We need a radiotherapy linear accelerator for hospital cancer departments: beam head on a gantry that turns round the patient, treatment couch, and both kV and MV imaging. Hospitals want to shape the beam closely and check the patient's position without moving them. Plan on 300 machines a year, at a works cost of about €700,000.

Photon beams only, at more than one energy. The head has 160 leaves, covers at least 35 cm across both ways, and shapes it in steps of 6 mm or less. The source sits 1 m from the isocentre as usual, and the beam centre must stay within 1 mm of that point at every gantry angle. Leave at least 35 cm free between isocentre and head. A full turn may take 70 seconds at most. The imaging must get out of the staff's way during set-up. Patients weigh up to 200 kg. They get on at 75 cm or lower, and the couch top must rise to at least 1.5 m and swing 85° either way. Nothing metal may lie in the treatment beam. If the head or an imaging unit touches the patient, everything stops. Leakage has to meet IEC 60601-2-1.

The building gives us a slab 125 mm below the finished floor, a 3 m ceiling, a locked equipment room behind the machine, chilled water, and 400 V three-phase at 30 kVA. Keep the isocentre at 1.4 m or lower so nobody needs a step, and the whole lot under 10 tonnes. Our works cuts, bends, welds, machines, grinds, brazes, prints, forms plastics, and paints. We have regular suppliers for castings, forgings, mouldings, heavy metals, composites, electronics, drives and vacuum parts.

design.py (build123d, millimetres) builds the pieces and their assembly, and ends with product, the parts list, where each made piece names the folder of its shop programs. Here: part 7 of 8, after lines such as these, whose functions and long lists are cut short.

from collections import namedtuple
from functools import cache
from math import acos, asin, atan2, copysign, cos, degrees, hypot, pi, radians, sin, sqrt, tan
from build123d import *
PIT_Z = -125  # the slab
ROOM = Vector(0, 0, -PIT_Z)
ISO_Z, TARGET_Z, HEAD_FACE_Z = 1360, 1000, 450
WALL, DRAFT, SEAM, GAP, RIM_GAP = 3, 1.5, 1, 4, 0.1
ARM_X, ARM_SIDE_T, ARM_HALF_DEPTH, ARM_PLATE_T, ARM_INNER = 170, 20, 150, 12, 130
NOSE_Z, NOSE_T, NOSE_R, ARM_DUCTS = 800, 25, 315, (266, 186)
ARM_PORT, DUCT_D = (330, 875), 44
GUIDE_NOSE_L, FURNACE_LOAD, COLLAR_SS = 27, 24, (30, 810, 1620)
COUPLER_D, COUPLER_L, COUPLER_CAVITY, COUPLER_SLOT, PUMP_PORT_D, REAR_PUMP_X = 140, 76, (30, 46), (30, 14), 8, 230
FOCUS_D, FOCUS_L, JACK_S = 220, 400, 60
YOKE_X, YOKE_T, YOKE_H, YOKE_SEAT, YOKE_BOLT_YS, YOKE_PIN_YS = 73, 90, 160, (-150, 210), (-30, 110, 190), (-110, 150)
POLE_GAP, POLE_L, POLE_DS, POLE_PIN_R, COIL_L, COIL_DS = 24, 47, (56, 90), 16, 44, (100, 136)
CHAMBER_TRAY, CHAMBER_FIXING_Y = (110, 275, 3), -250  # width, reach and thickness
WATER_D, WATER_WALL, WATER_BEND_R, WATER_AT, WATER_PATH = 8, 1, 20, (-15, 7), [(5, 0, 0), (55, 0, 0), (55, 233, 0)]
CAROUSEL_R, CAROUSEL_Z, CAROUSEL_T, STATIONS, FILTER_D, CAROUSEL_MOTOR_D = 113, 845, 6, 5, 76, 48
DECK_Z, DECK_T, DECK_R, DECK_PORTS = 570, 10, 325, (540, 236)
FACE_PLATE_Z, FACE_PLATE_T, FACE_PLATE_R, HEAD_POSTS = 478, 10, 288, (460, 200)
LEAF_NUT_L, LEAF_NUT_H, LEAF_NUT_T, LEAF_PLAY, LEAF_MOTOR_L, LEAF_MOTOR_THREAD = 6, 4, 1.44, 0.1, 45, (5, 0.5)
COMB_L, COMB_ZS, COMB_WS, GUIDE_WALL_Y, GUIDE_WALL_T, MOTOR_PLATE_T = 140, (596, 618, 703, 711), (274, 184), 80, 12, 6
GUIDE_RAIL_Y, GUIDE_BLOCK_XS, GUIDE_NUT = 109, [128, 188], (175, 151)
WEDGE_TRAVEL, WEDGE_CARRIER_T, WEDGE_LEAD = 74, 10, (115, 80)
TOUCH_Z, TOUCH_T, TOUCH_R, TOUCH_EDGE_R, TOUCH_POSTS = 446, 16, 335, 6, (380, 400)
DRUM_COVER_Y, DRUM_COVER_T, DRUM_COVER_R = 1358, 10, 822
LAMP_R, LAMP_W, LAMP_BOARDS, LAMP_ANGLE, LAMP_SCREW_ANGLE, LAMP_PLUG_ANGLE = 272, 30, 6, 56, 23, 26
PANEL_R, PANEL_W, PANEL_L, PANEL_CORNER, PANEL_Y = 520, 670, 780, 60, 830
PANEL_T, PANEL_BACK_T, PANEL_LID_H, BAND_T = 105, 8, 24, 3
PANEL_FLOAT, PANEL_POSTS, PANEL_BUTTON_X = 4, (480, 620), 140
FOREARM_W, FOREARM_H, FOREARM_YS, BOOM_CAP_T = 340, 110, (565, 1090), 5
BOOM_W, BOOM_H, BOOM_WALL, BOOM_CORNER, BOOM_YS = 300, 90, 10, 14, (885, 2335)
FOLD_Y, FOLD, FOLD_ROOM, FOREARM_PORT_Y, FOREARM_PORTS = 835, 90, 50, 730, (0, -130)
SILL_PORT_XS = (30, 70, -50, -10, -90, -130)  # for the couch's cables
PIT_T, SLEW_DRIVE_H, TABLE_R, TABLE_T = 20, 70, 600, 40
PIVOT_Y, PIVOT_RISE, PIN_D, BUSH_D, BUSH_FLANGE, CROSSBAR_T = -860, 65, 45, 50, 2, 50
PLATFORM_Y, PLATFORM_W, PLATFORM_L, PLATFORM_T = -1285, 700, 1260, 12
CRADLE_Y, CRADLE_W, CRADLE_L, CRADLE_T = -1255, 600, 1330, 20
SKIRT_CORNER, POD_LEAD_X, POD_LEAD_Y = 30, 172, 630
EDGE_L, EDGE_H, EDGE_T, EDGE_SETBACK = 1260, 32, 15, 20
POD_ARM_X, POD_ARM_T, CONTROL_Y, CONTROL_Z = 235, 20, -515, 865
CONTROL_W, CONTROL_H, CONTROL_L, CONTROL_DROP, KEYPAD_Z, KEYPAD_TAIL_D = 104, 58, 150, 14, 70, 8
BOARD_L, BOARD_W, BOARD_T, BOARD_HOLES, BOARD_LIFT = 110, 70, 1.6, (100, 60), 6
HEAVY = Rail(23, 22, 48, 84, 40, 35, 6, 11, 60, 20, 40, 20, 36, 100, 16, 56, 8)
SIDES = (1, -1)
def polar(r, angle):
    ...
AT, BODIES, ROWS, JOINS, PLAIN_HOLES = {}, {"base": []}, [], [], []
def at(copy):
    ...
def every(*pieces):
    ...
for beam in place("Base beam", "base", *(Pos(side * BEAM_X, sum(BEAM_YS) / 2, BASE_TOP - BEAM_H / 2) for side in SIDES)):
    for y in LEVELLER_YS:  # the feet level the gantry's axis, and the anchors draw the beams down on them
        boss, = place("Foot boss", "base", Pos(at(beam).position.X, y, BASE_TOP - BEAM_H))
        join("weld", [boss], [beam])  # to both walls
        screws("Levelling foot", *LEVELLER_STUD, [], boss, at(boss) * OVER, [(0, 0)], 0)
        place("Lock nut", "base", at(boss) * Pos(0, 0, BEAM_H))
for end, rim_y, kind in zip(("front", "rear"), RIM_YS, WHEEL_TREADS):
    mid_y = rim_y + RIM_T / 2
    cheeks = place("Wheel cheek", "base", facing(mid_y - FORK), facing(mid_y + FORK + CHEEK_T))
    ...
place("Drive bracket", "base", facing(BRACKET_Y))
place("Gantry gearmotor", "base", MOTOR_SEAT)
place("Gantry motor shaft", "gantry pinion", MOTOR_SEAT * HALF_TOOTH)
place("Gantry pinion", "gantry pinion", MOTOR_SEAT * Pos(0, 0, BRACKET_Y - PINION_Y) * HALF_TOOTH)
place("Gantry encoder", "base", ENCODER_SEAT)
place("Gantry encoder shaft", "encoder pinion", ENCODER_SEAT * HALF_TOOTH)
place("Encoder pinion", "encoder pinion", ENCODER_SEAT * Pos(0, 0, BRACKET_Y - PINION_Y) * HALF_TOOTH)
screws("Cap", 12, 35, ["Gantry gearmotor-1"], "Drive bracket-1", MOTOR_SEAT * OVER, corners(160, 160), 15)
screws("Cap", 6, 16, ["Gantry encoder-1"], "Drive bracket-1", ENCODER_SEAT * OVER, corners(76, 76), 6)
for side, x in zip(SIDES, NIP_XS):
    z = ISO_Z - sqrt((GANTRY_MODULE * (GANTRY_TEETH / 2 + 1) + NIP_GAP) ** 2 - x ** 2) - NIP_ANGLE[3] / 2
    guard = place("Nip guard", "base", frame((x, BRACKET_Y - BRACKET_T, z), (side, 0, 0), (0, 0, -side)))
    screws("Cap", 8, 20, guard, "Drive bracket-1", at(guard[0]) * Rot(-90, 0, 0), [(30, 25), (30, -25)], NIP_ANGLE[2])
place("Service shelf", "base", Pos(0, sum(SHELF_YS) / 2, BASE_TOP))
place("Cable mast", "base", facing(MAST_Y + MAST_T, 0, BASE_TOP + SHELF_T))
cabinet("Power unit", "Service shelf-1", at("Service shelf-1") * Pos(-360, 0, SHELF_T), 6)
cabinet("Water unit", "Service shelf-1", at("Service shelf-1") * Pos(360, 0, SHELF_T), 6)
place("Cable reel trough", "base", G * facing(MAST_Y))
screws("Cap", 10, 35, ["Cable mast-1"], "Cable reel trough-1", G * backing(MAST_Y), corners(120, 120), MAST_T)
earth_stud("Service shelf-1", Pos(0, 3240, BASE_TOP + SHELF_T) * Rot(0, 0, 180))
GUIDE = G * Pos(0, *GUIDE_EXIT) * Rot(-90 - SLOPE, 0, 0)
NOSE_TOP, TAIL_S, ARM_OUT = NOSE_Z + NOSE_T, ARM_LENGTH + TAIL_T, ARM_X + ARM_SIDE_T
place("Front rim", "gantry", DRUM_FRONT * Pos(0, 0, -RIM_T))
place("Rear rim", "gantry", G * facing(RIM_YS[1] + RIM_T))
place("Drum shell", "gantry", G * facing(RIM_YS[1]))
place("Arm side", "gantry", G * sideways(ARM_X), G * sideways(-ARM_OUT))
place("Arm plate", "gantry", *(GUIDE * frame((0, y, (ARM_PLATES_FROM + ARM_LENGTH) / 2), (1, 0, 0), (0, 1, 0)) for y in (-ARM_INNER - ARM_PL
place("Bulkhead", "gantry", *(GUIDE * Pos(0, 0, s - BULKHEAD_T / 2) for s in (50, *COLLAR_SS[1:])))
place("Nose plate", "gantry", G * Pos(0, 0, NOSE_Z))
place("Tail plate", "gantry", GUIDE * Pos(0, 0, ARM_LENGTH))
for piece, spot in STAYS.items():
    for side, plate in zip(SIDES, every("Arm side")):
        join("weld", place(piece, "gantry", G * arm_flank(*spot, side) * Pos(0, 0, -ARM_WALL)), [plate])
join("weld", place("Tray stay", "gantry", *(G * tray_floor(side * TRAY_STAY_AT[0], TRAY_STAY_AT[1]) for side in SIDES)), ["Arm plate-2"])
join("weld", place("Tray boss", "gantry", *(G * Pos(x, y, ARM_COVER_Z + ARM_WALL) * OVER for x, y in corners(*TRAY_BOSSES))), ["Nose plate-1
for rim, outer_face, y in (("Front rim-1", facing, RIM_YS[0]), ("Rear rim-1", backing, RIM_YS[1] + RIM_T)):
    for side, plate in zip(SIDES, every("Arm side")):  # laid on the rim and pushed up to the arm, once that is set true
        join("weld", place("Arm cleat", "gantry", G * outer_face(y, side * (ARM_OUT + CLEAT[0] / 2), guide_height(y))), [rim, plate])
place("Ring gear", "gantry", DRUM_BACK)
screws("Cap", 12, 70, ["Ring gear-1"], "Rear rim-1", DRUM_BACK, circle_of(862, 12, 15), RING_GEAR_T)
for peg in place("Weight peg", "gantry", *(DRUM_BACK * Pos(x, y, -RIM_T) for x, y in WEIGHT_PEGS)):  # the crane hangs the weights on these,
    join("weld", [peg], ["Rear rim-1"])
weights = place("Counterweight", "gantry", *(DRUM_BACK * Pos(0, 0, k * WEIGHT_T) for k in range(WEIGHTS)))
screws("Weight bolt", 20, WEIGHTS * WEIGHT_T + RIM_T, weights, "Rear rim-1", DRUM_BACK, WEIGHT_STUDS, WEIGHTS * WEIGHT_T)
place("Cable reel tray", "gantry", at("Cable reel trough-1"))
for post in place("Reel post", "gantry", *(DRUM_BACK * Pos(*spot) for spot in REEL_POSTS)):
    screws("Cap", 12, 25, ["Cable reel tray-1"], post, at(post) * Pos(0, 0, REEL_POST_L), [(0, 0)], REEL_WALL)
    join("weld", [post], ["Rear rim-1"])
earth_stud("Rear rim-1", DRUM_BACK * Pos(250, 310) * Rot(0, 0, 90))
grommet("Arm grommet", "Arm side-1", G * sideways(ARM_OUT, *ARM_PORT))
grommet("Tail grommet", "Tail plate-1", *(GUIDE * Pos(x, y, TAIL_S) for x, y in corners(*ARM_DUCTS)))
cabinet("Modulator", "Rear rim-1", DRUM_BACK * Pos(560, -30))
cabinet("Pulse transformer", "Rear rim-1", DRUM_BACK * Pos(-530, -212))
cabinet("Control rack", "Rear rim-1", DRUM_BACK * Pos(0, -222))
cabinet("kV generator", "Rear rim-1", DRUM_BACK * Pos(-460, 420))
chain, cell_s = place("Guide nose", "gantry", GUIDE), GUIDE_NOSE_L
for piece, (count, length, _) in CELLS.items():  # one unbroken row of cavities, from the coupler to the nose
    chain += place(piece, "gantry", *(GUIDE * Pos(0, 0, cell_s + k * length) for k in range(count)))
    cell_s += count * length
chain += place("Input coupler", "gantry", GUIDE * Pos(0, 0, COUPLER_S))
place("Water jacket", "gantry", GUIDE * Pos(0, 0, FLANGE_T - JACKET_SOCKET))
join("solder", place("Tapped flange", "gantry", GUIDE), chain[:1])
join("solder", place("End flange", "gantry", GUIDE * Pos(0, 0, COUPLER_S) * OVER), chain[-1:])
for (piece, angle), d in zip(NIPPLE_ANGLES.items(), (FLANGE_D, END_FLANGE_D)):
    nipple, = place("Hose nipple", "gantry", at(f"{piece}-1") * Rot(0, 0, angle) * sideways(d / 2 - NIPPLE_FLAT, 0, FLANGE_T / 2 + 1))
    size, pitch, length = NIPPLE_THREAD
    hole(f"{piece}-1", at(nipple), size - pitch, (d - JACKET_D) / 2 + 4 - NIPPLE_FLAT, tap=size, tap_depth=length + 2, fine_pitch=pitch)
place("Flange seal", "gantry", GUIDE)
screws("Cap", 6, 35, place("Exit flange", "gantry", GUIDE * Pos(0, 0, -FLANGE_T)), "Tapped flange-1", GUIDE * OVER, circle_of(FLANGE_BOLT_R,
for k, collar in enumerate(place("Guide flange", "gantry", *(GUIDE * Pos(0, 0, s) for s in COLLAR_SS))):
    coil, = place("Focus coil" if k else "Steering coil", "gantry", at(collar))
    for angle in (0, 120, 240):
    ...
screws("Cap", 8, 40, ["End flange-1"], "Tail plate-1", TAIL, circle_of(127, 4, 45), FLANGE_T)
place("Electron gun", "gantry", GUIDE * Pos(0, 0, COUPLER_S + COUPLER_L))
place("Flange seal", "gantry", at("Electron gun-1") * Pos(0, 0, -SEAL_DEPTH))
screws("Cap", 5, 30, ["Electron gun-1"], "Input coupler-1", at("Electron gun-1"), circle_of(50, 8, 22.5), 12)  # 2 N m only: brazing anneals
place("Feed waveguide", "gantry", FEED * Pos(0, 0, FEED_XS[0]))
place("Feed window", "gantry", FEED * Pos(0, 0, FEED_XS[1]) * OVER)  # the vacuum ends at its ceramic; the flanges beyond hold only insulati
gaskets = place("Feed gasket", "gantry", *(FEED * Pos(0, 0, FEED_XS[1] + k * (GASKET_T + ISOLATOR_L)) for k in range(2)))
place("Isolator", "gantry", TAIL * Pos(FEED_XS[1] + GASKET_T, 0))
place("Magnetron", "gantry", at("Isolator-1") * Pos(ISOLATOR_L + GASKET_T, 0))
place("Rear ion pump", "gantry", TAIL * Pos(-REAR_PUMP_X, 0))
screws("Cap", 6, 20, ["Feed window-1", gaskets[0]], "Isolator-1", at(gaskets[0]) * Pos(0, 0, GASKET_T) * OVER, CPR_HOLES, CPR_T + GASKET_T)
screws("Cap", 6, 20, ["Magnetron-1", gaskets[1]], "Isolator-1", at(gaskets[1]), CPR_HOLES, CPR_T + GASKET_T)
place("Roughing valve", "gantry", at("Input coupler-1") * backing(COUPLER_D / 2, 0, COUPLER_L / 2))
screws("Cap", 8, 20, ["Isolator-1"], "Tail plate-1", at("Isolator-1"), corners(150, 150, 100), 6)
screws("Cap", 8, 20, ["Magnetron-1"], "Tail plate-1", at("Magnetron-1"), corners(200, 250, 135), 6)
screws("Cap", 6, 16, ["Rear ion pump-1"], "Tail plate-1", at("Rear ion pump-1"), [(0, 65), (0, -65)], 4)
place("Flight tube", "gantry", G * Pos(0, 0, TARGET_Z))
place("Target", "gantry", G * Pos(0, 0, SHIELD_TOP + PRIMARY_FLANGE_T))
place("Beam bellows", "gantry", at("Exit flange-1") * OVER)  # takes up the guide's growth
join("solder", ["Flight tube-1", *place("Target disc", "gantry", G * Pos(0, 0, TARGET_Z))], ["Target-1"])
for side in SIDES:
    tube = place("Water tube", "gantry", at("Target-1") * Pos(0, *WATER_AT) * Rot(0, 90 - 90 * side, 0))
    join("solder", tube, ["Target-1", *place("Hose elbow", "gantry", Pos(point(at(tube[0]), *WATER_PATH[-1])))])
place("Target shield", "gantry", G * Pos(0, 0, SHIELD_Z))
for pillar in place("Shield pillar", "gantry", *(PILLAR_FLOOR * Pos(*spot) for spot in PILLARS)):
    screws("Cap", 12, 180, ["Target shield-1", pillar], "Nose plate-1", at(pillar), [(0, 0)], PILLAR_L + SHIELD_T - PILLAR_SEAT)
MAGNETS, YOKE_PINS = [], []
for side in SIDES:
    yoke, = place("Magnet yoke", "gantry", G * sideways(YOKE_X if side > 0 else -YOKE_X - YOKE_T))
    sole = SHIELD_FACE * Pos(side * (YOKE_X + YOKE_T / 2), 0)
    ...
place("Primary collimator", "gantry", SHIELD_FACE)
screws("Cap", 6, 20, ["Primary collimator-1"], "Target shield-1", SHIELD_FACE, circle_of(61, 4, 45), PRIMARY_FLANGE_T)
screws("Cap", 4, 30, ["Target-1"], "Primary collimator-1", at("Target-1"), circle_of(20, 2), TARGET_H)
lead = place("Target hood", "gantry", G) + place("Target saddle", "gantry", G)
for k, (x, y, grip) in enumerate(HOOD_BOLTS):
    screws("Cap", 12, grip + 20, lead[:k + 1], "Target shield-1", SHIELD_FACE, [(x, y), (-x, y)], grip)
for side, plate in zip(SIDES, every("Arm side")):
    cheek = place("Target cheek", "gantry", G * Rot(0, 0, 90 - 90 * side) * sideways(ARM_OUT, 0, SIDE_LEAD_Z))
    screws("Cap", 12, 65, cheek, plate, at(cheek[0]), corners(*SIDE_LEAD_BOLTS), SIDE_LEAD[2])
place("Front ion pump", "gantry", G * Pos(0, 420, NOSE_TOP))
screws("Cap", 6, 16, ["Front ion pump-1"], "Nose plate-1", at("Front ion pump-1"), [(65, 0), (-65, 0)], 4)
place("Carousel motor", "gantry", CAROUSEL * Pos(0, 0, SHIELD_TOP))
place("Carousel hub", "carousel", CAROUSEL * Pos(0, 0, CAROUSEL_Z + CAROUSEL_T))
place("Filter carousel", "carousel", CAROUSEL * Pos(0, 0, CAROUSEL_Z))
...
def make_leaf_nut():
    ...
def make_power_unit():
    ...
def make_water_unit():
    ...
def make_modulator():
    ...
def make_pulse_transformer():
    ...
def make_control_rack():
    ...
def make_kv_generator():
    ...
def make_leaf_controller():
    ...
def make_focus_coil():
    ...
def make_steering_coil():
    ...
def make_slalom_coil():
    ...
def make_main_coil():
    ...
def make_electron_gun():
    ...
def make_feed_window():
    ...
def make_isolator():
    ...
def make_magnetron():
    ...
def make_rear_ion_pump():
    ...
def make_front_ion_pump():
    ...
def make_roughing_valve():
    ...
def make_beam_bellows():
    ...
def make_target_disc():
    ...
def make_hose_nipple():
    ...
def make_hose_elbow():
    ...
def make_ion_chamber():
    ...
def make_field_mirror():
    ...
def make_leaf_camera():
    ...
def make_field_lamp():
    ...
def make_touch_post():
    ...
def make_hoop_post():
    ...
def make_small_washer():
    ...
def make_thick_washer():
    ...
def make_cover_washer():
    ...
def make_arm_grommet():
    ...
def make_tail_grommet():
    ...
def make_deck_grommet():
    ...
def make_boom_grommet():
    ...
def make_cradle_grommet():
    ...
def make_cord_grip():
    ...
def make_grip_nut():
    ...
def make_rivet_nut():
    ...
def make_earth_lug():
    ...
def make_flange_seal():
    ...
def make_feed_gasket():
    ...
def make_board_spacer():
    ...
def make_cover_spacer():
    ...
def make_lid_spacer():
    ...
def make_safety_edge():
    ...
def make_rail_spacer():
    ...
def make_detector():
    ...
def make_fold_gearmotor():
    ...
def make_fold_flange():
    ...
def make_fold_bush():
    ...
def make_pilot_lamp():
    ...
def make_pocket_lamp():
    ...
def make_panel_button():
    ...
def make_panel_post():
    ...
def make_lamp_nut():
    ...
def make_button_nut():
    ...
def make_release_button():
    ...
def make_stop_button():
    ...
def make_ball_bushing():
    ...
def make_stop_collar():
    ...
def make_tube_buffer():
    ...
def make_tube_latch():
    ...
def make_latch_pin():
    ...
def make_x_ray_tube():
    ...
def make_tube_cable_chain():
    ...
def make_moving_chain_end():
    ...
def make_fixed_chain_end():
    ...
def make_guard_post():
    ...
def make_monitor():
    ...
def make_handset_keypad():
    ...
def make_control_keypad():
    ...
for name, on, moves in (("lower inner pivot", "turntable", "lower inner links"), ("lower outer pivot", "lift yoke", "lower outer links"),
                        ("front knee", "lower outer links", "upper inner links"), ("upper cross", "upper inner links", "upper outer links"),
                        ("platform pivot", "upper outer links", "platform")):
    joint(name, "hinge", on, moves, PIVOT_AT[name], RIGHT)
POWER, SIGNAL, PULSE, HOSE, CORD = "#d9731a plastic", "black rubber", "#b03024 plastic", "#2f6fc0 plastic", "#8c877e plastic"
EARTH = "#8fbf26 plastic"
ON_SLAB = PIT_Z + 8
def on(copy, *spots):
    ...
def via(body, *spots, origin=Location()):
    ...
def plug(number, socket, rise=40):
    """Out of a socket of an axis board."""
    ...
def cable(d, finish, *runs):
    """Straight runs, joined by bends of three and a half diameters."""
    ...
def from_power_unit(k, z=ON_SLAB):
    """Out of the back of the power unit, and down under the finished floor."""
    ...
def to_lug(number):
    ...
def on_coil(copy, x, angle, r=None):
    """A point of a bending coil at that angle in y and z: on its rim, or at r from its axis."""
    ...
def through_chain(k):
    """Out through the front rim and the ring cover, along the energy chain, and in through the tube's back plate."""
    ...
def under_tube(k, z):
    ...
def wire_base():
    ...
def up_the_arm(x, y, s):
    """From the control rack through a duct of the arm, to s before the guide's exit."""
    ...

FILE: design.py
def wire_arm():
    x, y = (v / 2 for v in ARM_DUCTS)
    cable(14, PULSE, via("gantry", (-380, 2640, 1243), (340, 2640, 1243)))
    cable(14, PULSE, on("Pulse transformer-1", (-60, 0, 350), (-60, 0, 420)), on("Magnetron-1", (150, 0, 300), (150, 0, 200)))
    cable(12, PULSE, on("Pulse transformer-1", (60, 0, 350), (60, 0, 420)), on("Electron gun-1", (0, 0, 190), (0, 0, 110)))
    cable(6, PULSE, via("gantry", (-REAR_PUMP_X, 2865, 1233)), on("Rear ion pump-1", (0, 0, 150), (0, 0, 80)))
    cable(8, POWER, via("gantry", (200, 2940, 1233), (200, 2940, 1280)), on("Magnetron-1", (110, 80, 220), (110, 80, 150)))
    cable(5, SIGNAL, via("gantry", (240, 2960, 1233), (240, 2960, 1260), (400, 3025, 1260), (700, 3025, 1320)), on("Magnetron-1", (278, 0, 68), (250, 0, 68)))
    cable(20, HOSE, on("Magnetron-1", (100, -80, 150), (100, -80, 230)), on("Isolator-1", (170, -45, 230), (170, -45, 103)))
    returning = on("Isolator-1", (30, -45, 103), (30, -45, 160)) + via("gantry", (-x, -y, TAIL_S + 160), (-x, -y, 20), origin=GUIDE) + via("gantry", (-x, 480, 2525))
    for side, elbow, start in zip(SIDES, every("Hose elbow"), (on("Hose nipple-1", (0, 0, 24), (0, 0, 63)) + via("gantry", (x, 510, 2525)), returning)):
        cable(12, HOSE, start, via("gantry", (side * WATER_PATH[-1][0], 226, 2525)), on(elbow, (0, 8, 24)))
    for coil, shift in (("Focus coil-1", -12), ("Focus coil-2", 12)):
        start = up_the_arm(-x + shift, y - 6, (GUIDE.inverse() * at(coil)).position.Z + FOCUS_L / 2 + 130)
        cable(8, POWER, start, on(coil, (-78, 54, FOCUS_L / 2 + 40), (-78, 54, FOCUS_L / 2)))
    cable(6, POWER, up_the_arm(-x, y - 14, 240), on("Steering coil-1", (-78, 54, 150), (-78, 54, 110)))
    cable(6, PULSE, up_the_arm(10 - x, y + 10, 15), via("gantry", (10 - x, 420, 2230), (-52, 420, 2230)))
    lane, z = 8 - ARM_X, ISO_Z + NOSE_TOP + 9
    cable(5, SIGNAL, up_the_arm(-10 - x, y + 10, 15), via("gantry", (lane, 380, z), (lane, 6 - CHAMBER_TRAY[1], z), (-40, 6 - CHAMBER_TRAY[1], z)))
    # The four slalom coils lie in one series and the two main coils in another, so that the spot's place and slant can be trimmed.
    right, left = (coils for _, _, _, coils, _ in MAGNETS)
    face, lane, z = YOKE_X - COIL_L, YOKE_X - 6, on_coil(left[2], 0, -60)[0][1].Z
    cable(6, POWER, up_the_arm(-x, y, 15), via("gantry", (-45, 400, 2300)), on_coil(left[0], -45, -90))
    cable(6, POWER, up_the_arm(-x, y + 13, 15), via("gantry", (-lane, 400, 2285), (-lane, 222, 2285), (-lane, 222, z)), on_coil(left[2], -lane, -60))
    for side, (first, second, main) in zip(SIDES, (right, left)):
        for d, finish, across in ((5, POWER, 40), (8, HOSE, 58)):
            cable(d, finish, on_coil(first, side * across, 197), on_coil(second, side * across, 17))
        cable(8, HOSE, on_coil(second, side * lane, 165), on_coil(main, side * lane, -35))
    for d, finish, k, angle, r in ((5, POWER, 1, -90, 40), (5, POWER, 2, -70, 57), (8, HOSE, 2, -45, 57)):
        cable(d, finish, on_coil(left[k], -face, angle, r), on_coil(right[k], face, angle, r))
    cable(8, HOSE, on("Focus coil-2", (78, -54, -FOCUS_L / 2)), on("Focus coil-1", (78, -54, FOCUS_L / 2)))
    cable(8, HOSE, on("Focus coil-1", (78, -54, -FOCUS_L / 2), (78, -54, -FOCUS_L / 2 - 40)), via("gantry", (x, -y, COLLAR_SS[1] - FOCUS_L / 2 - 130), (x, -y, 15), origin=GUIDE),
          on_coil(right[0], 58, 35, 90), on_coil(right[0], 58, 35))
    port_y, port_z = ARM_PORT[0], ISO_Z + ARM_PORT[1]
    cable(8, SIGNAL, up_the_arm(x + 10, y, 15), via("gantry", (x + 10, port_y + 10, port_z), (270, port_y + 10, port_z)), plug(1, "supply", 75)[::-1])
    cable(10, SIGNAL, up_the_arm(x - 10, y, 15), via("gantry", (x - 10, port_y - 10, port_z), (240, port_y - 10, port_z), (*CHAIN_IN, port_z), (*CHAIN_IN, ISO_Z + NOSE_Z)))
    cable(6, SIGNAL, plug(1, 1, 100), on("Collimator gearmotor-1", (0, 120, 165), (0, 25, 165)))
    cable(5, SIGNAL, plug(1, 2), via("gantry", (215, 400, 2535), (110, 212, 2535), (55, 212, 2535), (55, 212, 2372)), on("Carousel motor-1", (-55, 0, 25), (-CAROUSEL_MOTOR_D / 2, 0, 25)))


def wire_head():
    cable(8, SIGNAL, via("collimator", (*CHAIN_OUT, 2125), (*CHAIN_OUT, 2040), (335, 136, 2040), (335, 80, 2040)))
    cable(8, SIGNAL, via("collimator", (335, -80, 2040), (335, -140, 2040), (-335, -150, 2040), (-335, -80, 2040)))
    x, y = (v / 2 for v in DECK_PORTS)
    for sensor in every("Field lamp", "Leaf camera"):
        cable(4, SIGNAL, on(sensor, (100, 0, -40), (100, 0, -18), (40, 0, -18)))
    cable(4, SIGNAL, plug(2, 1, 18), via("collimator", (x + 16, 0, 1906), (x + 7, y - 7, 1906), (x + 7, y - 7, 2082), (*WEDGE_LEAD, 2082), (*WEDGE_LEAD, 2137), (82, 80, 2137)))
    for n, (bank, leaves) in enumerate(BANKS.items()):
        def head(*spots):
            return via("collimator", *spots, origin=Rot(0, 0, 180 * n))

        cable(6, SIGNAL, head((335, -80, 2000), (335, -y, 2000), (x, -y, 2000), (x, -y, 1885)), plug(n + 2, "supply")[::-1])
        cable(5, SIGNAL, plug(n + 2, 2, 30), head((x - 14, 40, 1894), (x - 4, y, 1894), (x - 4, y, 2000), (232, GUIDE_NUT[1], 2000), (232, GUIDE_NUT[1], 1967)))
        cable(5, SIGNAL, plug(n + 2, 3, 44), head((x + 3, 140, 1880), (176, 250, 1880), (176, 250, 1903)))
        for side in SIDES:
            post = (TOUCH_POSTS[0] / 2, side * TOUCH_POSTS[1] / 2)
            cable(3, SIGNAL, plug(n + 2, "link", 66 - 2 * side), head((255, side * 120, 1859), (*post, 1859), (*post, ISO_Z + FACE_PLATE_Z + FACE_PLATE_T)))
        (px, py), z = post, ISO_Z + FACE_PLATE_Z + FACE_PLATE_T  # from post to post: they lie in series
        cable(3, SIGNAL, head((px, py, z), (px, py, z + 7), (262, -125, z + 7), (262, 125, z + 7), (px, -py, z + 7), (px, -py, z)))
        for k, (_, _, motor, _) in enumerate(leaves):  # motor and encoder leads side by side, in a fold that opens as the guide moves
            end, lane = MOTOR_PLATE_T + LEAF_MOTOR_L, SIDES[n] * fan(k).position.Y
            cable(1.2, CORD, on(motor, (end, 0, 0), (end + 9, 0, 0)), head((288, lane, 1946), (303, lane, 1946), (303, lane, 2050), (312, lane, 2050)))


def into_drum(k):
    """From the control rack through the loom hole of the rear rim."""
    x, y = -400 - 12 * k, 2800 + 12 * k
    return via("gantry", (-260, y, 1200), (-340, y, 1200), (-340, y, 1740), (x, y, 1820), (x, 2480, 1820))


def wire_drum():
    end, inner, rise = BOOM_YS[0] - BOOM_YS[1] - 16, -FOREARM_H / 2 - HEAVY.axis, 34
    over, outer, port_z = -BOOM_H / 2 - BOARD_LIFT - rise, BOOM_H / 2 + HEAVY.axis, FOREARM_YS[0] - FOREARM_PORT_Y
    (detector_y, shift_y), slot_x, fold_z = FOREARM_PORTS, PANEL_Y - FOREARM_PORT_Y, BOOM_YS[0] - FOLD_Y
    for n, u in enumerate(UNITS.values()):
        boom, forearm, case, board, side = f"Boom-{n + 1}", f"Forearm-{n + 1}", f"Panel back-{n + 1}", n + 4, -SIDES[n]

        def slack(y):
            return via("gantry", (335, y, -2010), origin=u) + on(boom, (-395, y, -860), (-280, y, -860), (-280, y, end))

        def through_fold(y, lane, port_y):  # across the fold's axis, so that the length stays the same
            return on(boom, (0, y, end), (0, y, end + 100), (0, lane, -200), (0, lane, fold_z)) + on(forearm, (10, lane, port_z + 45), (10, port_y, port_z))

        cable(6, SIGNAL, into_drum(n), slack(43), on(boom, (over, 43, end)), plug(board, "supply", rise)[::-1])
        cable(6, SIGNAL, plug(board, 1, rise), on(boom, (over, 30, end), (0, 30, end), (0, 30, end + 100), (0, -50, -200), (0, -50, fold_z - 25)))
        cable(6, SIGNAL, plug(board, 2, rise), on(boom, (over, 0, end), (outer, 0, end), (outer, 0, end + 46)))
        cable(5, SIGNAL, plug(board, 3, rise), on(boom, (over, -30, end)), through_fold(-30, -112, shift_y),
              on(forearm, (inner, shift_y, port_z), (inner, -290, port_z), (inner, -290, -265), (inner, -255, -265)))
        cable(8, SIGNAL, into_drum(7 + n), slack(70), through_fold(70, -85, detector_y + 5), on(case, (slot_x, 5, 20), (slot_x, 120, 20), (190, 120, 20), (190, 120, 48)))
        x, y = (v / 2 for v in PANEL_POSTS)
        cable(6, SIGNAL, plug(board, "link", rise), on(boom, (over, -43, end)), through_fold(-43, -100, detector_y - 5), on(case, (slot_x, -5, 27), (-x, -5, 27), (-x, 9 - y, 27)))
        for run in ([(9 - x, -y, 27), (x - 9, -y, 27)], [(x + 9, -y, 27), (330, -y + 20, 27), (330, y - 20, 27), (x + 9, y, 27)], [(x - 9, y, 18), (9 - x, y, 18)],
                    [(-x - 9, y, 27), (-280, y, 27), (-280, -y, 27), (-x - 9, -y, 27)]):  # round the four posts in series, and back
            cable(3, SIGNAL, on(case, *run))
        for k, button in enumerate(every("Panel button")[2 * n:2 * n + 2]):
            cable(3, SIGNAL, on(case, (-x, 9 - y, 36 + 6 * k), (-x, 285 + 6 * k, 36 + 6 * k)), on(button, (0, 0, 6 * k - 50), (0, 0, -30)))
        cable(3, SIGNAL, into_drum(9 + n), via("gantry", (-420, 2300, 1270), (-40, 1800, ISO_Z - 40 * n), (-40, 1450, ISO_Z - 40 * n)), on(f"Pocket lamp-{n + 1}", (0, 0, -95), (0, 0, -25)))
        cable(4, SIGNAL, into_drum(n + 2), via("gantry", (-420, 2300, 1120), (side * 560, 1750, 840), (side * 560, 1530, 840)), on(f"Pilot lamp-{n + 1}", (0, 0, -430), (0, 0, -25)))
    cable(5, SIGNAL, into_drum(4), via("gantry", (-300, 2400, 2020), (480, 2200, 2020), (480, 1700, 1920), (480, 1540, 1920)), on("Tube latch-1", (0, 0, 90), (0, 0, 40)))
    ends = [[(*(Vector(polar(LAMP_R, side * LAMP_PLUG_ANGLE)) - (LAMP_R, 0, -z)),) for z in (BOARD_T, 11)] for side in SIDES]
    cable(3, SIGNAL, into_drum(5), via("gantry", (-420, 2300, 1220), (0, 1800, ISO_Z), (0, DRUM_COVER_Y - 17, ISO_Z)), on("Lamp board-1", *ends[1][::-1]))
    for first, second in zip(every("Lamp board"), every("Lamp board")[1:]):
        cable(3, SIGNAL, on(first, *ends[0]), on(second, *ends[1][::-1]))
    cable(18, PULSE, via("gantry", (400, 2700, 1900), (400, 2700, 2070), (90, 2700, 2070), (90, 2480, 2070), (400, 2100, 1670)),
          through_chain(2), under_tube(2, HV_SOCKET[2]), on("X-ray tube-1", HV_SOCKET))
    cable(8, SIGNAL, into_drum(6), via("gantry", (-450, 2300, 1170), (300, 2050, 1170)), through_chain(3), under_tube(3, 40), on("X-ray tube-1", (28, -64, 40)))
    for k, end in enumerate((on("Release button-1", (0, 0, -70), (0, 0, -30)), *(on(post, (0, 0, -40), (0, 0, -WALL)) for post in every("Guard post")))):
        cable(3, SIGNAL, on("X-ray tube-1", (0, -70, 45 - 8 * k), (0, -150, 45 - 8 * k)), end)

def wire_couch():
    middle = (PIT_Z + PIT_T) / 2
    sill = [on("Fascia sill-1", (x, 90, 0), (x, -90, 0)) for x in SILL_PORT_XS]
    cable(10, SIGNAL, from_power_unit(6, middle), sill[0], via("base", (0, 1000, middle), (0, 530, middle)))
    runs = []
    for k, x in enumerate((12, -12, 0, -21, -26)):  # up the turntable's axis, and along the duct in the foot
        runs.append(from_power_unit(7 + k) + sill[k + 1] + via("base", (x, 1000, ON_SLAB), (x, 0, ON_SLAB), (x, 0, middle)) + via("turntable", (x, -285, middle), (x, -330, -10), (x, -400, 35), (x, -770, 35)))
    cable(12, POWER, runs[0], via("turntable", (12, -770, 220), (12, -1000, 220), (12, -1000, PIVOT_Z + 50)))
    cable(6, EARTH, runs[2][:-1], via("turntable", (0, -700, 35)), to_lug(3))
    over = PIVOT_Z + 38

    def up_the_scissor(x, beside):
        z = over + beside
        return (via("turntable", (x, -770, z), (beside - 170, -770, z), (beside - 170, PIVOT_Y, z)) + via("lower inner links", (beside - 170, SLIDER_Y, z + RISE))
                + via("upper outer links", (beside - 80, SLIDER_Y, z + RISE), (beside - 80, PIVOT_Y - 130, over + RISE * (2 - 130 / SPAN)))
                + via("platform", (20 + beside, PIVOT_Y - 130, PLATFORM_Z - 80)))

    cable(10, SIGNAL, runs[1], up_the_scissor(-12, 0), plug(6, "supply", 70)[::-1])
    low, between, high = PLATFORM_Z - 46, CRADLE_Z - HEAVY.axis, CARRIAGE_Z - HEAVY.axis
    cable(6, SIGNAL, plug(6, 1), via("platform", (70, -970, low), (70, -970, between), (320, -1150, between), (320, PLATFORM_Y + 15.5, between)))
    def to_pod(side, y, *spots):
        x, z = side * POD_LEAD_X + y, CONTROL_Z - 17
        return [(x, -625, high), (x, -625, z), (x, CONTROL_Y + y, z), (side * 290, CONTROL_Y + y, z), *((side * a, CONTROL_Y + y, CONTROL_Z + b) for a, b in spots)]

    def to_edge(side, y):
        x = side * (CRADLE_W / 2 + BAND_T + EDGE_T / 2)
        return [(side * POD_LEAD_X, y, CRADLE_Z - 10), (x, y, CRADLE_Z - 10), (x, y, CRADLE_Z - 2)]

    seat_x = POD_ARM_X + POD_ARM_T
    keypad, button = [(seat_x + KEYPAD_Z, -17), (seat_x + KEYPAD_Z, 27.2)], [(seat_x + CONTROL_L - 45, 0), (seat_x + CONTROL_L - 30, 0)]

    def to_cradle(k):
        x, lane = -10 * k, 6 * k
        return (via("platform", (x, -965 - lane, low), (x, -965 - lane, between))
                + via("cradle", (-260 - lane, -965 - lane, between), (-260 - lane, -875 + lane, between), (x, -875 + lane, between), (x, -875 + lane, high), (x, -625 - 25 * (k == 0), high)))

    ends = [[(60, -650, high), (115, -650, high), (115, -690, high)], *(to_pod(side, 0, *keypad) for side in SIDES),
            *([(side * POD_LEAD_X, -631, high), (side * POD_LEAD_X, -631, CRADLE_Z - 10), *to_edge(side, -636)] for side in SIDES)]
    for k, (socket, end) in enumerate(zip((2, *["link"] * 4), ends)):
        cable(6 if k < 3 else 3, SIGNAL, plug(6, socket), to_cradle(k), via("cradle", *end))
    cable(2, SIGNAL, via("cradle", *to_edge(1, -648)[:0:-1], *to_edge(-1, -648)[1:]))  # the guard loop: from the board through both safety edges, and back
    for k, side in enumerate(SIDES):  # each stop channel has its own cable from the power unit, through one contact of either button
        run = runs[3 + k]
        cable(3, SIGNAL, run, up_the_scissor(run[-1][1].X, 10 + 5 * k), to_cradle(-1 - k), via("cradle", *to_pod(1, 6 * side, *button)))
        across = [(hand * POD_LEAD_X + 9 * side, -638 - 4 * k, CRADLE_Z - 16) for hand in SIDES]
        cable(3, SIGNAL, via("cradle", *to_pod(1, 9 * side, *button)[:0:-1], *across, *to_pod(-1, 9 * side, *button)[1:]))


for wire in (wire_base, wire_arm, wire_head, wire_drum, wire_couch):
    wire()


def copies(piece, part):
    return [Pos(ROOM) * spot * part for spot in AT[piece]]


if __name__ == "__main__":
    assembly = Compound(children=[
        *copies("Base beam", make_base_beam()),  # Base beam
        *copies("Foot boss", make_foot_boss()),  # Foot boss
        *copies("Levelling foot", make_levelling_foot()),  # Levelling foot
        *copies("Lock nut", make_lock_nut()),  # Lock nut
        *copies("Wheel cheek", make_wheel_cheek()),  # Wheel cheek
        *copies("Guide wheel", make_guide_wheel()),  # Guide wheel
        *copies("Wheel bearing outer", make_wheel_bearing_outer()),  # Wheel bearing outer
        *copies("Wheel bearing inner", make_wheel_bearing_inner()),  # Wheel bearing inner
        *copies("Wheel spacer", make_wheel_spacer()),  # Wheel spacer
        *copies("Wheel axle", make_wheel_axle()),  # Wheel axle
        *copies("Cap screw M10x35", make_screw("Cap", 10, 35)),  # Cap screw M10x35
        *copies("Axle cup", make_axle_cup()),  # Axle cup
        *copies("Cap screw M16x40", make_screw("Cap", 16, 40)),  # Cap screw M16x40
        *copies("Support wheel", make_support_wheel()),  # Support wheel
        *copies("Drive bracket", make_drive_bracket()),  # Drive bracket
        *copies("Gantry gearmotor", make_gantry_gearmotor()),  # Gantry gearmotor
        *copies("Gantry motor shaft", make_gantry_motor_shaft()),  # Gantry motor shaft
        *copies("Gantry pinion", make_gantry_pinion()),  # Gantry pinion
        *copies("Gantry encoder", make_gantry_encoder()),  # Gantry encoder
        *copies("Gantry encoder shaft", make_gantry_encoder_shaft()),  # Gantry encoder shaft
        *copies("Encoder pinion", make_encoder_pinion()),  # Encoder pinion
        *copies("Cap screw M12x35", make_screw("Cap", 12, 35)),  # Cap screw M12x35
        *copies("Cap screw M6x16", make_screw("Cap", 6, 16)),  # Cap screw M6x16
        *copies("Nip guard", make_nip_guard()),  # Nip guard
        *copies("Cap screw M8x20", make_screw("Cap", 8, 20)),  # Cap screw M8x20
        *copies("Service shelf", make_service_shelf()),  # Service shelf
        *copies("Cable mast", make_cable_mast()),  # Cable mast
        *copies("Power unit", make_power_unit()),  # Power unit
        *copies("Cap screw M6x14", make_screw("Cap", 6, 14)),  # Cap screw M6x14
        *copies("Water unit", make_water_unit()),  # Water unit
        *copies("Cable reel trough", make_cable_reel_trough()),  # Cable reel trough
        *copies("Earth lug", make_earth_lug()),  # Earth lug
        *copies("Cap screw M6x10", make_screw("Cap", 6, 10)),  # Cap screw M6x10
        *copies("Front rim", make_front_rim()),  # Front rim
        *copies("Rear rim", make_rear_rim()),  # Rear rim
        *copies("Drum shell", make_drum_shell()),  # Drum shell
        *copies("Arm side", make_arm_side()),  # Arm side
        *copies("Arm plate", make_arm_plate()),  # Arm plate
        *copies("Bulkhead", make_bulkhead()),  # Bulkhead
        *copies("Nose plate", make_nose_plate()),  # Nose plate
        *copies("Tail plate", make_tail_plate()),  # Tail plate
        *copies("Nose stay", make_nose_stay()),  # Nose stay
        *copies("Neck stay", make_neck_stay()),  # Neck stay
        *copies("Root stay", make_root_stay()),  # Root stay
        *copies("Tray stay", make_tray_stay()),  # Tray stay
        *copies("Tray boss", make_tray_boss()),  # Tray boss
        *copies("Arm cleat", make_arm_cleat()),  # Arm cleat
        *copies("Ring gear", make_ring_gear()),  # Ring gear
        *copies("Cap screw M12x70", make_screw("Cap", 12, 70)),  # Cap screw M12x70
        *copies("Dowel 12x70", make_dowel(12, 70)),  # Dowel 12x70
        *copies("Weight peg", make_weight_peg()),  # Weight peg
        *copies("Counterweight", make_counterweight()),  # Counterweight
        *copies("Weight bolt", make_weight_bolt()),  # Weight bolt
        *copies("Cable reel tray", make_cable_reel_tray()),  # Cable reel tray
        *copies("Reel post", make_reel_post()),  # Reel post
        *copies("Cap screw M12x25", make_screw("Cap", 12, 25)),  # Cap screw M12x25
        *copies("Arm grommet", make_arm_grommet()),  # Arm grommet
        *copies("Tail grommet", make_tail_grommet()),  # Tail grommet
        *copies("Modulator", make_modulator()),  # Modulator
        *copies("Pulse transformer", make_pulse_transformer()),  # Pulse transformer
        *copies("Control rack", make_control_rack()),  # Control rack
        *copies("kV generator", make_kv_generator()),  # kV generator
        *copies("Guide nose", make_guide_nose()),  # Guide nose
        *copies("Absorber cell", make_absorber_cell()),  # Absorber cell
        *copies("Guide cell", make_guide_cell()),  # Guide cell
        *copies("Long buncher cell", make_long_buncher_cell()),  # Long buncher cell
        *copies("Middle buncher cell", make_middle_buncher_cell()),  # Middle buncher cell
        *copies("Short buncher cell", make_short_buncher_cell()),  # Short buncher cell
        *copies("Input coupler", make_input_coupler()),  # Input coupler
        *copies("Water jacket", make_water_jacket()),  # Water jacket
        *copies("Tapped flange", make_tapped_flange()),  # Tapped flange
        *copies("End flange", make_end_flange()),  # End flange
        *copies("Hose nipple", make_hose_nipple()),  # Hose nipple
        *copies("Flange seal", make_flange_seal()),  # Flange seal
        *copies("Exit flange", make_exit_flange()),  # Exit flange
        *copies("Cap screw M6x35", make_screw("Cap", 6, 35)),  # Cap screw M6x35
        *copies("Guide flange", make_guide_flange()),  # Guide flange
        *copies("Steering coil", make_steering_coil()),  # Steering coil
        *copies("Set screw M8x20", make_screw("Set", 8, 20)),  # Set screw M8x20
        *copies("Focus coil", make_focus_coil()),  # Focus coil
        *copies("Set screw M10x80", make_screw("Set", 10, 80)),  # Set screw M10x80
        *copies("Set screw M10x30", make_screw("Set", 10, 30)),  # Set screw M10x30
        *copies("Cap screw M8x40", make_screw("Cap", 8, 40)),  # Cap screw M8x40
        *copies("Electron gun", make_electron_gun()),  # Electron gun
        *copies("Cap screw M5x30", make_screw("Cap", 5, 30)),  # Cap screw M5x30
        *copies("Feed waveguide", make_feed_waveguide()),  # Feed waveguide
        *copies("Feed window", make_feed_window()),  # Feed window
        *copies("Feed gasket", make_feed_gasket()),  # Feed gasket
        *copies("Isolator", make_isolator()),  # Isolator
        *copies("Magnetron", make_magnetron()),  # Magnetron
        *copies("Rear ion pump", make_rear_ion_pump()),  # Rear ion pump
        *copies("Cap screw M6x20", make_screw("Cap", 6, 20)),  # Cap screw M6x20
        *copies("Roughing valve", make_roughing_valve()),  # Roughing valve
        *copies("Flight tube", make_flight_tube()),  # Flight tube
        *copies("Target", make_target()),  # Target
        *copies("Beam bellows", make_beam_bellows()),  # Beam bellows
        *copies("Target disc", make_target_disc()),  # Target disc
        *copies("Water tube", make_water_tube()),  # Water tube
        *copies("Hose elbow", make_hose_elbow()),  # Hose elbow
        *copies("Target shield", make_target_shield()),  # Target shield
        *copies("Shield pillar", make_shield_pillar()),  # Shield pillar
        *copies("Cap screw M12x180", make_screw("Cap", 12, 180)),  # Cap screw M12x180
        *copies("Magnet yoke", make_magnet_yoke()),  # Magnet yoke
        *copies("Dowel 10x30", make_dowel(10, 30)),  # Dowel 10x30
        *copies("Slalom pole", make_slalom_pole()),  # Slalom pole
        *copies("Slalom coil", make_slalom_coil()),  # Slalom coil
        *copies("First shoe", make_first_shoe()),  # First shoe
        *copies("Countersunk screw M10x150", make_screw("Countersunk", 10, 150)),  # Countersunk screw M10x150

        *copies("Dowel 8x80", make_dowel(8, 80)),  # Dowel 8x80
        *copies("Second shoe", make_second_shoe()),  # Second shoe
        *copies("Main pole", make_main_pole()),  # Main pole
        *copies("Main coil", make_main_coil()),  # Main coil
        *copies("Main shoe", make_main_shoe()),  # Main shoe
        *copies("Primary collimator", make_primary_collimator()),  # Primary collimator
        *copies("Cap screw M4x30", make_screw("Cap", 4, 30)),  # Cap screw M4x30
        *copies("Target hood", make_target_hood()),  # Target hood
        *copies("Target saddle", make_target_saddle()),  # Target saddle
        *copies("Cap screw M12x140", make_screw("Cap", 12, 140)),  # Cap screw M12x140
        *copies("Cap screw M12x200", make_screw("Cap", 12, 200)),  # Cap screw M12x200
        *copies("Target cheek", make_target_cheek()),  # Target cheek
        *copies("Cap screw M12x65", make_screw("Cap", 12, 65)),  # Cap screw M12x65
        *copies("Front ion pump", make_front_ion_pump()),  # Front ion pump
        *copies("Carousel motor", make_carousel_motor()),  # Carousel motor
        *copies("Carousel hub", make_carousel_hub()),  # Carousel hub
        *copies("Filter carousel", make_filter_carousel()),  # Filter carousel
        *copies("Cap screw M4x12", make_screw("Cap", 4, 12)),  # Cap screw M4x12
        *copies("Flattening filter", make_flattening_filter()),  # Flattening filter
        *copies("Cap screw M3x10", make_screw("Cap", 3, 10)),  # Cap screw M3x10
        *copies("Low-energy filter", make_low_energy_filter()),  # Low-energy filter
        *copies("High-energy filter", make_high_energy_filter()),  # High-energy filter
        *copies("Ion chamber", make_ion_chamber()),  # Ion chamber
        *copies("Dowel 5x16", make_dowel(5, 16)),  # Dowel 5x16
        *copies("Axis board", make_axis_board()),  # Axis board
        *copies("Board spacer", make_board_spacer()),  # Board spacer
        *copies("Cap screw M3x16", make_screw("Cap", 3, 16)),  # Cap screw M3x16
        *copies("Slewing ring outer", make_slewing_ring_outer()),  # Slewing ring outer
        *copies("Slewing ring inner", make_slewing_ring_inner()),  # Slewing ring inner
        *copies("Cable loop trough", make_cable_loop_trough()),  # Cable loop trough
        *copies("Cable loop tray", make_cable_loop_tray()),  # Cable loop tray
        *copies("Head gear", make_head_gear()),  # Head gear
        *copies("Cap screw M4x35", make_screw("Cap", 4, 35)),  # Cap screw M4x35
        *copies("Collimator gearmotor", make_collimator_gearmotor()),  # Collimator gearmotor
        *copies("Collimator motor shaft", make_collimator_motor_shaft()),  # Collimator motor shaft
        *copies("Collimator pinion", make_collimator_pinion()),  # Collimator pinion
        *copies("Head deck", make_head_deck()),  # Head deck
        *copies("Deck grommet", make_deck_grommet()),  # Deck grommet
        *copies("Wedge carrier", make_wedge_carrier()),  # Wedge carrier
        *copies("Wedge", make_wedge()),  # Wedge
        *copies("Cap screw M5x20", make_screw("Cap", 5, 20)),  # Cap screw M5x20
        *copies("Wedge rail", make_wedge_rail()),  # Wedge rail
        *copies("Wedge block", make_wedge_block()),  # Wedge block
        *copies("Cap screw M3x12", make_screw("Cap", 3, 12)),  # Cap screw M3x12
        *copies("Small washer", make_small_washer()),  # Small washer
        *copies("Cap screw M3x14", make_screw("Cap", 3, 14)),  # Cap screw M3x14
        *copies("Wedge drive", make_wedge_drive()),  # Wedge drive
        *copies("Wedge nut", make_wedge_nut()),  # Wedge nut
        *copies("Field mirror", make_field_mirror()),  # Field mirror
        *copies("Field lamp", make_field_lamp()),  # Field lamp
        *copies("Leaf camera", make_leaf_camera()),  # Leaf camera
        *copies("Head shield", make_head_shield()),  # Head shield
        *copies("Countersunk screw M10x45", make_screw("Countersunk", 10, 45)),  # Countersunk screw M10x45
        *copies("Cap screw M10x25", make_screw("Cap", 10, 25)),  # Cap screw M10x25
        *copies("Lower comb", make_lower_comb()),  # Lower comb
        *copies("Upper comb", make_upper_comb()),  # Upper comb
        *copies("Leaf motor plate", make_leaf_motor_plate()),  # Leaf motor plate
        *copies("Dowel 4x10", make_dowel(4, 10)),  # Dowel 4x10
        *copies("Dowel 4x16", make_dowel(4, 16)),  # Dowel 4x16
        *copies("Guide wall", make_guide_wall()),  # Guide wall
        *copies("Cap screw M4x16", make_screw("Cap", 4, 16)),  # Cap screw M4x16
        *copies("Dowel 4x30", make_dowel(4, 30)),  # Dowel 4x30
        *copies("Guide rail", make_guide_rail()),  # Guide rail
        *copies("Guide block", make_guide_block()),  # Guide block
        *copies("Cap screw M3x25", make_screw("Cap", 3, 25)),  # Cap screw M3x25
        *copies("Guide drive", make_guide_drive()),  # Guide drive
        *copies("Guide nut", make_guide_nut()),  # Guide nut
        *copies("Leaf controller", make_leaf_controller()),  # Leaf controller
        *copies("Leaf A", make_leaf_a()),  # Leaf A
        *copies("Leaf motor", make_leaf_motor()),  # Leaf motor
        *copies("Leaf nut", make_leaf_nut()),  # Leaf nut
        *copies("Leaf E", make_leaf_e()),  # Leaf E
        *copies("Leaf C", make_leaf_c()),  # Leaf C
        *copies("Leaf G", make_leaf_g()),  # Leaf G
        *copies("Leaf B", make_leaf_b()),  # Leaf B
        *copies("Leaf F", make_leaf_f()),  # Leaf F
        *copies("Leaf D", make_leaf_d()),  # Leaf D
        *copies("Leaf H", make_leaf_h()),  # Leaf H
        *copies("Diaphragm", make_diaphragm()),  # Diaphragm
        *copies("Diaphragm hanger", make_diaphragm_hanger()),  # Diaphragm hanger
        *copies("Diaphragm rail", make_diaphragm_rail()),  # Diaphragm rail
        *copies("Diaphragm block", make_diaphragm_block()),  # Diaphragm block
        *copies("Diaphragm drive", make_diaphragm_drive()),  # Diaphragm drive
        *copies("Diaphragm nut", make_diaphragm_nut()),  # Diaphragm nut
        *copies("Face plate", make_face_plate()),  # Face plate
        *copies("Head post", make_head_post()),  # Head post
        *copies("Countersunk screw M6x20", make_screw("Countersunk", 6, 20)),  # Countersunk screw M6x20
        *copies("Accessory ring", make_accessory_ring()),  # Accessory ring
        *copies("Crosswire window", make_crosswire_window()),  # Crosswire window
        *copies("Countersunk screw M6x30", make_screw("Countersunk", 6, 30)),  # Countersunk screw M6x30
        *copies("Button screw M4x8", make_screw("Button", 4, 8)),  # Button screw M4x8
        *copies("Head cover", make_head_cover()),  # Head cover
        *copies("Button screw M5x12", make_screw("Button", 5, 12)),  # Button screw M5x12
        *copies("Touch hoop", make_touch_hoop()),  # Touch hoop
        *copies("Touch ring", make_touch_ring()),  # Touch ring
        *copies("Touch post", make_touch_post()),  # Touch post
        *copies("Countersunk screw M4x25", make_screw("Countersunk", 4, 25)),  # Countersunk screw M4x25
        *copies("Hoop post", make_hoop_post()),  # Hoop post
        *copies("Arm hood", make_arm_hood()),  # Arm hood
        *copies("Cover washer", make_cover_washer()),  # Cover washer
        *copies("Button screw M6x16", make_screw("Button", 6, 16)),  # Button screw M6x16
        *copies("Arm tray", make_arm_tray()),  # Arm tray
        *copies("Drum cover", make_drum_cover()),  # Drum cover
        *copies("Cover post", make_cover_post()),  # Cover post
        *copies("Countersunk screw M6x18", make_screw("Countersunk", 6, 18)),  # Countersunk screw M6x18
        *copies("Right ring cover", make_right_ring_cover()),  # Right ring cover
        *copies("Button screw M4x12", make_screw("Button", 4, 12)),  # Button screw M4x12
        *copies("Upper ring cover", make_upper_ring_cover()),  # Upper ring cover
        *copies("Lower ring cover", make_lower_ring_cover()),  # Lower ring cover
        *copies("Lamp board", make_lamp_board()),  # Lamp board
        *copies("Lit disc", make_lit_disc()),  # Lit disc
        *copies("Bezel", make_bezel()),  # Bezel
        *copies("Tube plinth", make_tube_plinth()),  # Tube plinth
        *copies("Service flap", make_service_flap()),  # Service flap
        *copies("Cover spacer", make_cover_spacer()),  # Cover spacer
        *copies("Button screw M4x30", make_screw("Button", 4, 30)),  # Button screw M4x30
        *copies("Countersunk screw M4x20", make_screw("Countersunk", 4, 20)),  # Countersunk screw M4x20
        *copies("Boom channel", make_boom_channel()),  # Boom channel
        *copies("Boom", make_boom()),  # Boom
        *copies("Forearm", make_forearm()),  # Forearm
        *copies("Boom cap", make_boom_cap()),  # Boom cap
        *copies("Drive knuckle", make_drive_knuckle()),  # Drive knuckle
        *copies("Pin knuckle", make_pin_knuckle()),  # Pin knuckle
        *copies("Countersunk screw M8x25", make_screw("Countersunk", 8, 25)),  # Countersunk screw M8x25
        *copies("Fold gearmotor", make_fold_gearmotor()),  # Fold gearmotor
        *copies("Fold flange", make_fold_flange()),  # Fold flange
        *copies("Countersunk screw M5x25", make_screw("Countersunk", 5, 25)),  # Countersunk screw M5x25
        *copies("Dowel 8x20", make_dowel(8, 20)),  # Dowel 8x20
        *copies("Fold bush", make_fold_bush()),  # Fold bush
        *copies("Fold pin", make_fold_pin()),  # Fold pin
        *copies("Countersunk screw M5x16", make_screw("Countersunk", 5, 16)),  # Countersunk screw M5x16
        *copies("Panel back", make_panel_back()),  # Panel back
        *copies("Panel band", make_panel_band()),  # Panel band
        *copies("Panel lid", make_panel_lid()),  # Panel lid
        *copies("Detector", make_detector()),  # Detector
        *copies("Panel post", make_panel_post()),  # Panel post
        *copies("Button screw M5x16", make_screw("Button", 5, 16)),  # Button screw M5x16
        *copies("Panel button", make_panel_button()),  # Panel button
        *copies("Button nut", make_button_nut()),  # Button nut
        *copies("Rivet nut", make_rivet_nut()),  # Rivet nut
        *copies("Button screw M4x10", make_screw("Button", 4, 10)),  # Button screw M4x10
        *copies("Boom grommet", make_boom_grommet()),  # Boom grommet
        *copies("Cap screw M6x12", make_screw("Cap", 6, 12)),  # Cap screw M6x12
        *copies("Reach rail", make_reach_rail()),  # Reach rail
        *copies("Reach block", make_reach_block()),  # Reach block
        *copies("Reach drive", make_reach_drive()),  # Reach drive
        *copies("Reach nut", make_reach_nut()),  # Reach nut
        *copies("Shift rail", make_shift_rail()),  # Shift rail
        *copies("Shift block", make_shift_block()),  # Shift block
        *copies("Shift drive", make_shift_drive()),  # Shift drive
        *copies("Shift nut", make_shift_nut()),  # Shift nut
        *copies("Panel arm housing", make_panel_arm_housing()),  # Panel arm housing
        *copies("Housing post", make_housing_post()),  # Housing post
        *copies("Button screw M6x12", make_screw("Button", 6, 12)),  # Button screw M6x12
        *copies("Pilot lamp", make_pilot_lamp()),  # Pilot lamp
        *copies("Lamp nut", make_lamp_nut()),  # Lamp nut
        *copies("Pocket frame", make_pocket_frame()),  # Pocket frame
        *copies("Pocket lamp", make_pocket_lamp()),  # Pocket lamp
        *copies("Tube back plate", make_tube_back_plate()),  # Tube back plate
        *copies("Tube housing", make_tube_housing()),  # Tube housing
        *copies("Tube bar", make_tube_bar()),  # Tube bar
        *copies("Cap screw M20x50", make_screw("Cap", 20, 50)),  # Cap screw M20x50
        *copies("Ball bushing", make_ball_bushing()),  # Ball bushing
        *copies("Stop collar", make_stop_collar()),  # Stop collar
        *copies("Set screw M8x16", make_screw("Set", 8, 16)),  # Set screw M8x16
        *copies("Tube buffer", make_tube_buffer()),  # Tube buffer
        *copies("Tube latch", make_tube_latch()),  # Tube latch
        *copies("Latch pin", make_latch_pin()),  # Latch pin
        *copies("X-ray tube", make_x_ray_tube()),  # X-ray tube
        *copies("Cassette guide", make_cassette_guide()),  # Cassette guide
        *copies("Cap screw M6x22", make_screw("Cap", 6, 22)),  # Cap screw M6x22
        *copies("Cassette front", make_cassette_front()),  # Cassette front
        *copies("Cassette tray", make_cassette_tray()),  # Cassette tray
        *copies("Countersunk screw M4x16", make_screw("Countersunk", 4, 16)),  # Countersunk screw M4x16
        *copies("Cassette handle", make_cassette_handle()),  # Cassette handle
        *copies("Aperture plate", make_aperture_plate()),  # Aperture plate
        *copies("Button screw M4x16", make_screw("Button", 4, 16)),  # Button screw M4x16
        *copies("Release button", make_release_button()),  # Release button
        *copies("Tube grip", make_tube_grip()),  # Tube grip
        *copies("Tube cable chain", make_tube_cable_chain()),  # Tube cable chain
        *copies("Chain shelf", make_chain_shelf()),  # Chain shelf
        *copies("Moving chain end", make_moving_chain_end()),  # Moving chain end
        *copies("Button screw M5x14", make_screw("Button", 5, 14)),  # Button screw M5x14
        *copies("Chain arm", make_chain_arm()),  # Chain arm
        *copies("Fixed chain end", make_fixed_chain_end()),  # Fixed chain end
        *copies("Guard post", make_guard_post()),  # Guard post
        *copies("Touch guard", make_touch_guard()),  # Touch guard
        *copies("Fascia sill", make_fascia_sill()),  # Fascia sill
        *copies("Fascia rail", make_fascia_rail()),  # Fascia rail
        *copies("Right wall panel", make_right_wall_panel()),  # Right wall panel
        *copies("Arch panel", make_arch_panel()),  # Arch panel
        *copies("Fascia upright", make_fascia_upright()),  # Fascia upright
        *copies("Countersunk screw M5x12", make_screw("Countersunk", 5, 12)),  # Countersunk screw M5x12
        *copies("Cord grip", make_cord_grip()),  # Cord grip
        *copies("Grip nut", make_grip_nut()),  # Grip nut
        *copies("Monitor", make_monitor()),  # Monitor
        *copies("Cap screw M4x20", make_screw("Cap", 4, 20)),  # Cap screw M4x20
        *copies("Right monitor pod", make_right_monitor_pod()),  # Right monitor pod
        *copies("Pod block", make_pod_block()),  # Pod block
        *copies("Cap screw M6x25", make_screw("Cap", 6, 25)),  # Cap screw M6x25
        *copies("Handset hook", make_handset_hook()),  # Handset hook
        *copies("Handset shell", make_handset_shell()),  # Handset shell
        *copies("Handset keypad", make_handset_keypad()),  # Handset keypad
        *copies("Left wall panel", make_left_wall_panel()),  # Left wall panel
        *copies("Left monitor pod", make_left_monitor_pod()),  # Left monitor pod
        *copies("Pit plate", make_pit_plate()),  # Pit plate
        *copies("Pit wall", make_pit_wall()),  # Pit wall
        *copies("Floor ring", make_floor_ring()),  # Floor ring
        *copies("Slew drive", make_slew_drive()),  # Slew drive
        *copies("Slew drive ring", make_slew_drive_ring()),  # Slew drive ring
        *copies("Turntable", make_turntable()),  # Turntable
        *copies("Foot sole", make_foot_sole()),  # Foot sole
        *copies("Couch foot", make_couch_foot()),  # Couch foot
        *copies("Foot rib", make_foot_rib()),  # Foot rib
        *copies("Foot cover", make_foot_cover()),  # Foot cover
        *copies("Countersunk screw M16x70", make_screw("Countersunk", 16, 70)),  # Countersunk screw M16x70
        *copies("Countersunk screw M20x85", make_screw("Countersunk", 20, 85)),  # Countersunk screw M20x85
        *copies("Button screw M5x10", make_screw("Button", 5, 10)),  # Button screw M5x10
        *copies("Lower crossbar", make_lower_crossbar()),  # Lower crossbar
        *copies("Lift yoke", make_lift_yoke()),  # Lift yoke
        *copies("Lift platform", make_lift_platform()),  # Lift platform
        *copies("Upper crossbar", make_upper_crossbar()),  # Upper crossbar
        *copies("Upper slider", make_upper_slider()),  # Upper slider
        *copies("Lift rail", make_lift_rail()),  # Lift rail
        *copies("Lift block", make_lift_block()),  # Lift block
        *copies("Thick washer", make_thick_washer()),  # Thick washer
        *copies("Cap screw M6x60", make_screw("Cap", 6, 60)),  # Cap screw M6x60
        *copies("Lift drive", make_lift_drive()),  # Lift drive
        *copies("Lift nut", make_lift_nut()),  # Lift nut
        *copies("Cap screw M16x50", make_screw("Cap", 16, 50)),  # Cap screw M16x50
        *copies("Inner link", make_inner_link()),  # Inner link
        *copies("Inner tie", make_inner_tie()),  # Inner tie
        *copies("Link bush", make_link_bush()),  # Link bush
        *copies("Outer link", make_outer_link()),  # Outer link
        *copies("Outer tie", make_outer_tie()),  # Outer tie
        *copies("Link pin", make_link_pin()),  # Link pin
        *copies("Bellows", make_bellows()),  # Bellows
        *copies("Cradle", make_cradle()),  # Cradle
        *copies("Top carriage", make_top_carriage()),  # Top carriage
        *copies("Lateral rail", make_lateral_rail()),  # Lateral rail
        *copies("Lateral block", make_lateral_block()),  # Lateral block
        *copies("Cap screw M6x30", make_screw("Cap", 6, 30)),  # Cap screw M6x30
        *copies("Lateral drive", make_lateral_drive()),  # Lateral drive
        *copies("Lateral nut", make_lateral_nut()),  # Lateral nut
        *copies("Lengthwise rail", make_lengthwise_rail()),  # Lengthwise rail
        *copies("Lengthwise block", make_lengthwise_block()),  # Lengthwise block
        *copies("Countersunk screw M6x16", make_screw("Countersunk", 6, 16)),  # Countersunk screw M6x16
        *copies("Lengthwise drive", make_lengthwise_drive()),  # Lengthwise drive
        *copies("Lengthwise nut", make_lengthwise_nut()),  # Lengthwise nut
        *copies("Platform skirt", make_platform_skirt()),  # Platform skirt
        *copies("Platform lid", make_platform_lid()),  # Platform lid
        *copies("Lid spacer", make_lid_spacer()),  # Lid spacer
        *copies("Countersunk screw M5x45", make_screw("Countersunk", 5, 45)),  # Countersunk screw M5x45
        *copies("Cradle skirt", make_cradle_skirt()),  # Cradle skirt
        *copies("Platform rib", make_platform_rib()),  # Platform rib
        *copies("Cap screw M8x30", make_screw("Cap", 8, 30)),  # Cap screw M8x30
        *copies("Carriage beam", make_carriage_beam()),  # Carriage beam
        *copies("Cradle rib", make_cradle_rib()),  # Cradle rib
        *copies("Countersunk screw M8x35", make_screw("Countersunk", 8, 35)),  # Countersunk screw M8x35
        *copies("Safety edge", make_safety_edge()),  # Safety edge
        *copies("Cap screw M5x16", make_screw("Cap", 5, 16)),  # Cap screw M5x16
        *copies("Couch top", make_couch_top()),  # Couch top
        *copies("Top extension", make_top_extension()),  # Top extension
        *copies("Countersunk screw M6x60", make_screw("Countersunk", 6, 60)),  # Countersunk screw M6x60
        *copies("Lap screw", make_lap_screw()),  # Lap screw
        *copies("Side rail", make_side_rail()),  # Side rail
        *copies("Rail spacer", make_rail_spacer()),  # Rail spacer
        *copies("Countersunk screw M8x40", make_screw("Countersunk", 8, 40)),  # Countersunk screw M8x40
        *copies("Pod arm", make_pod_arm()),  # Pod arm
        *copies("Countersunk screw M6x35", make_screw("Countersunk", 6, 35)),  # Countersunk screw M6x35
        *copies("Control pod", make_control_pod()),  # Control pod
        *copies("Control back", make_control_back()),  # Control back
        *copies("Cradle grommet", make_cradle_grommet()),  # Cradle grommet
        *copies("Control keypad", make_control_keypad()),  # Control keypad
        *copies("Stop button", make_stop_button()),  # Stop button
    ])
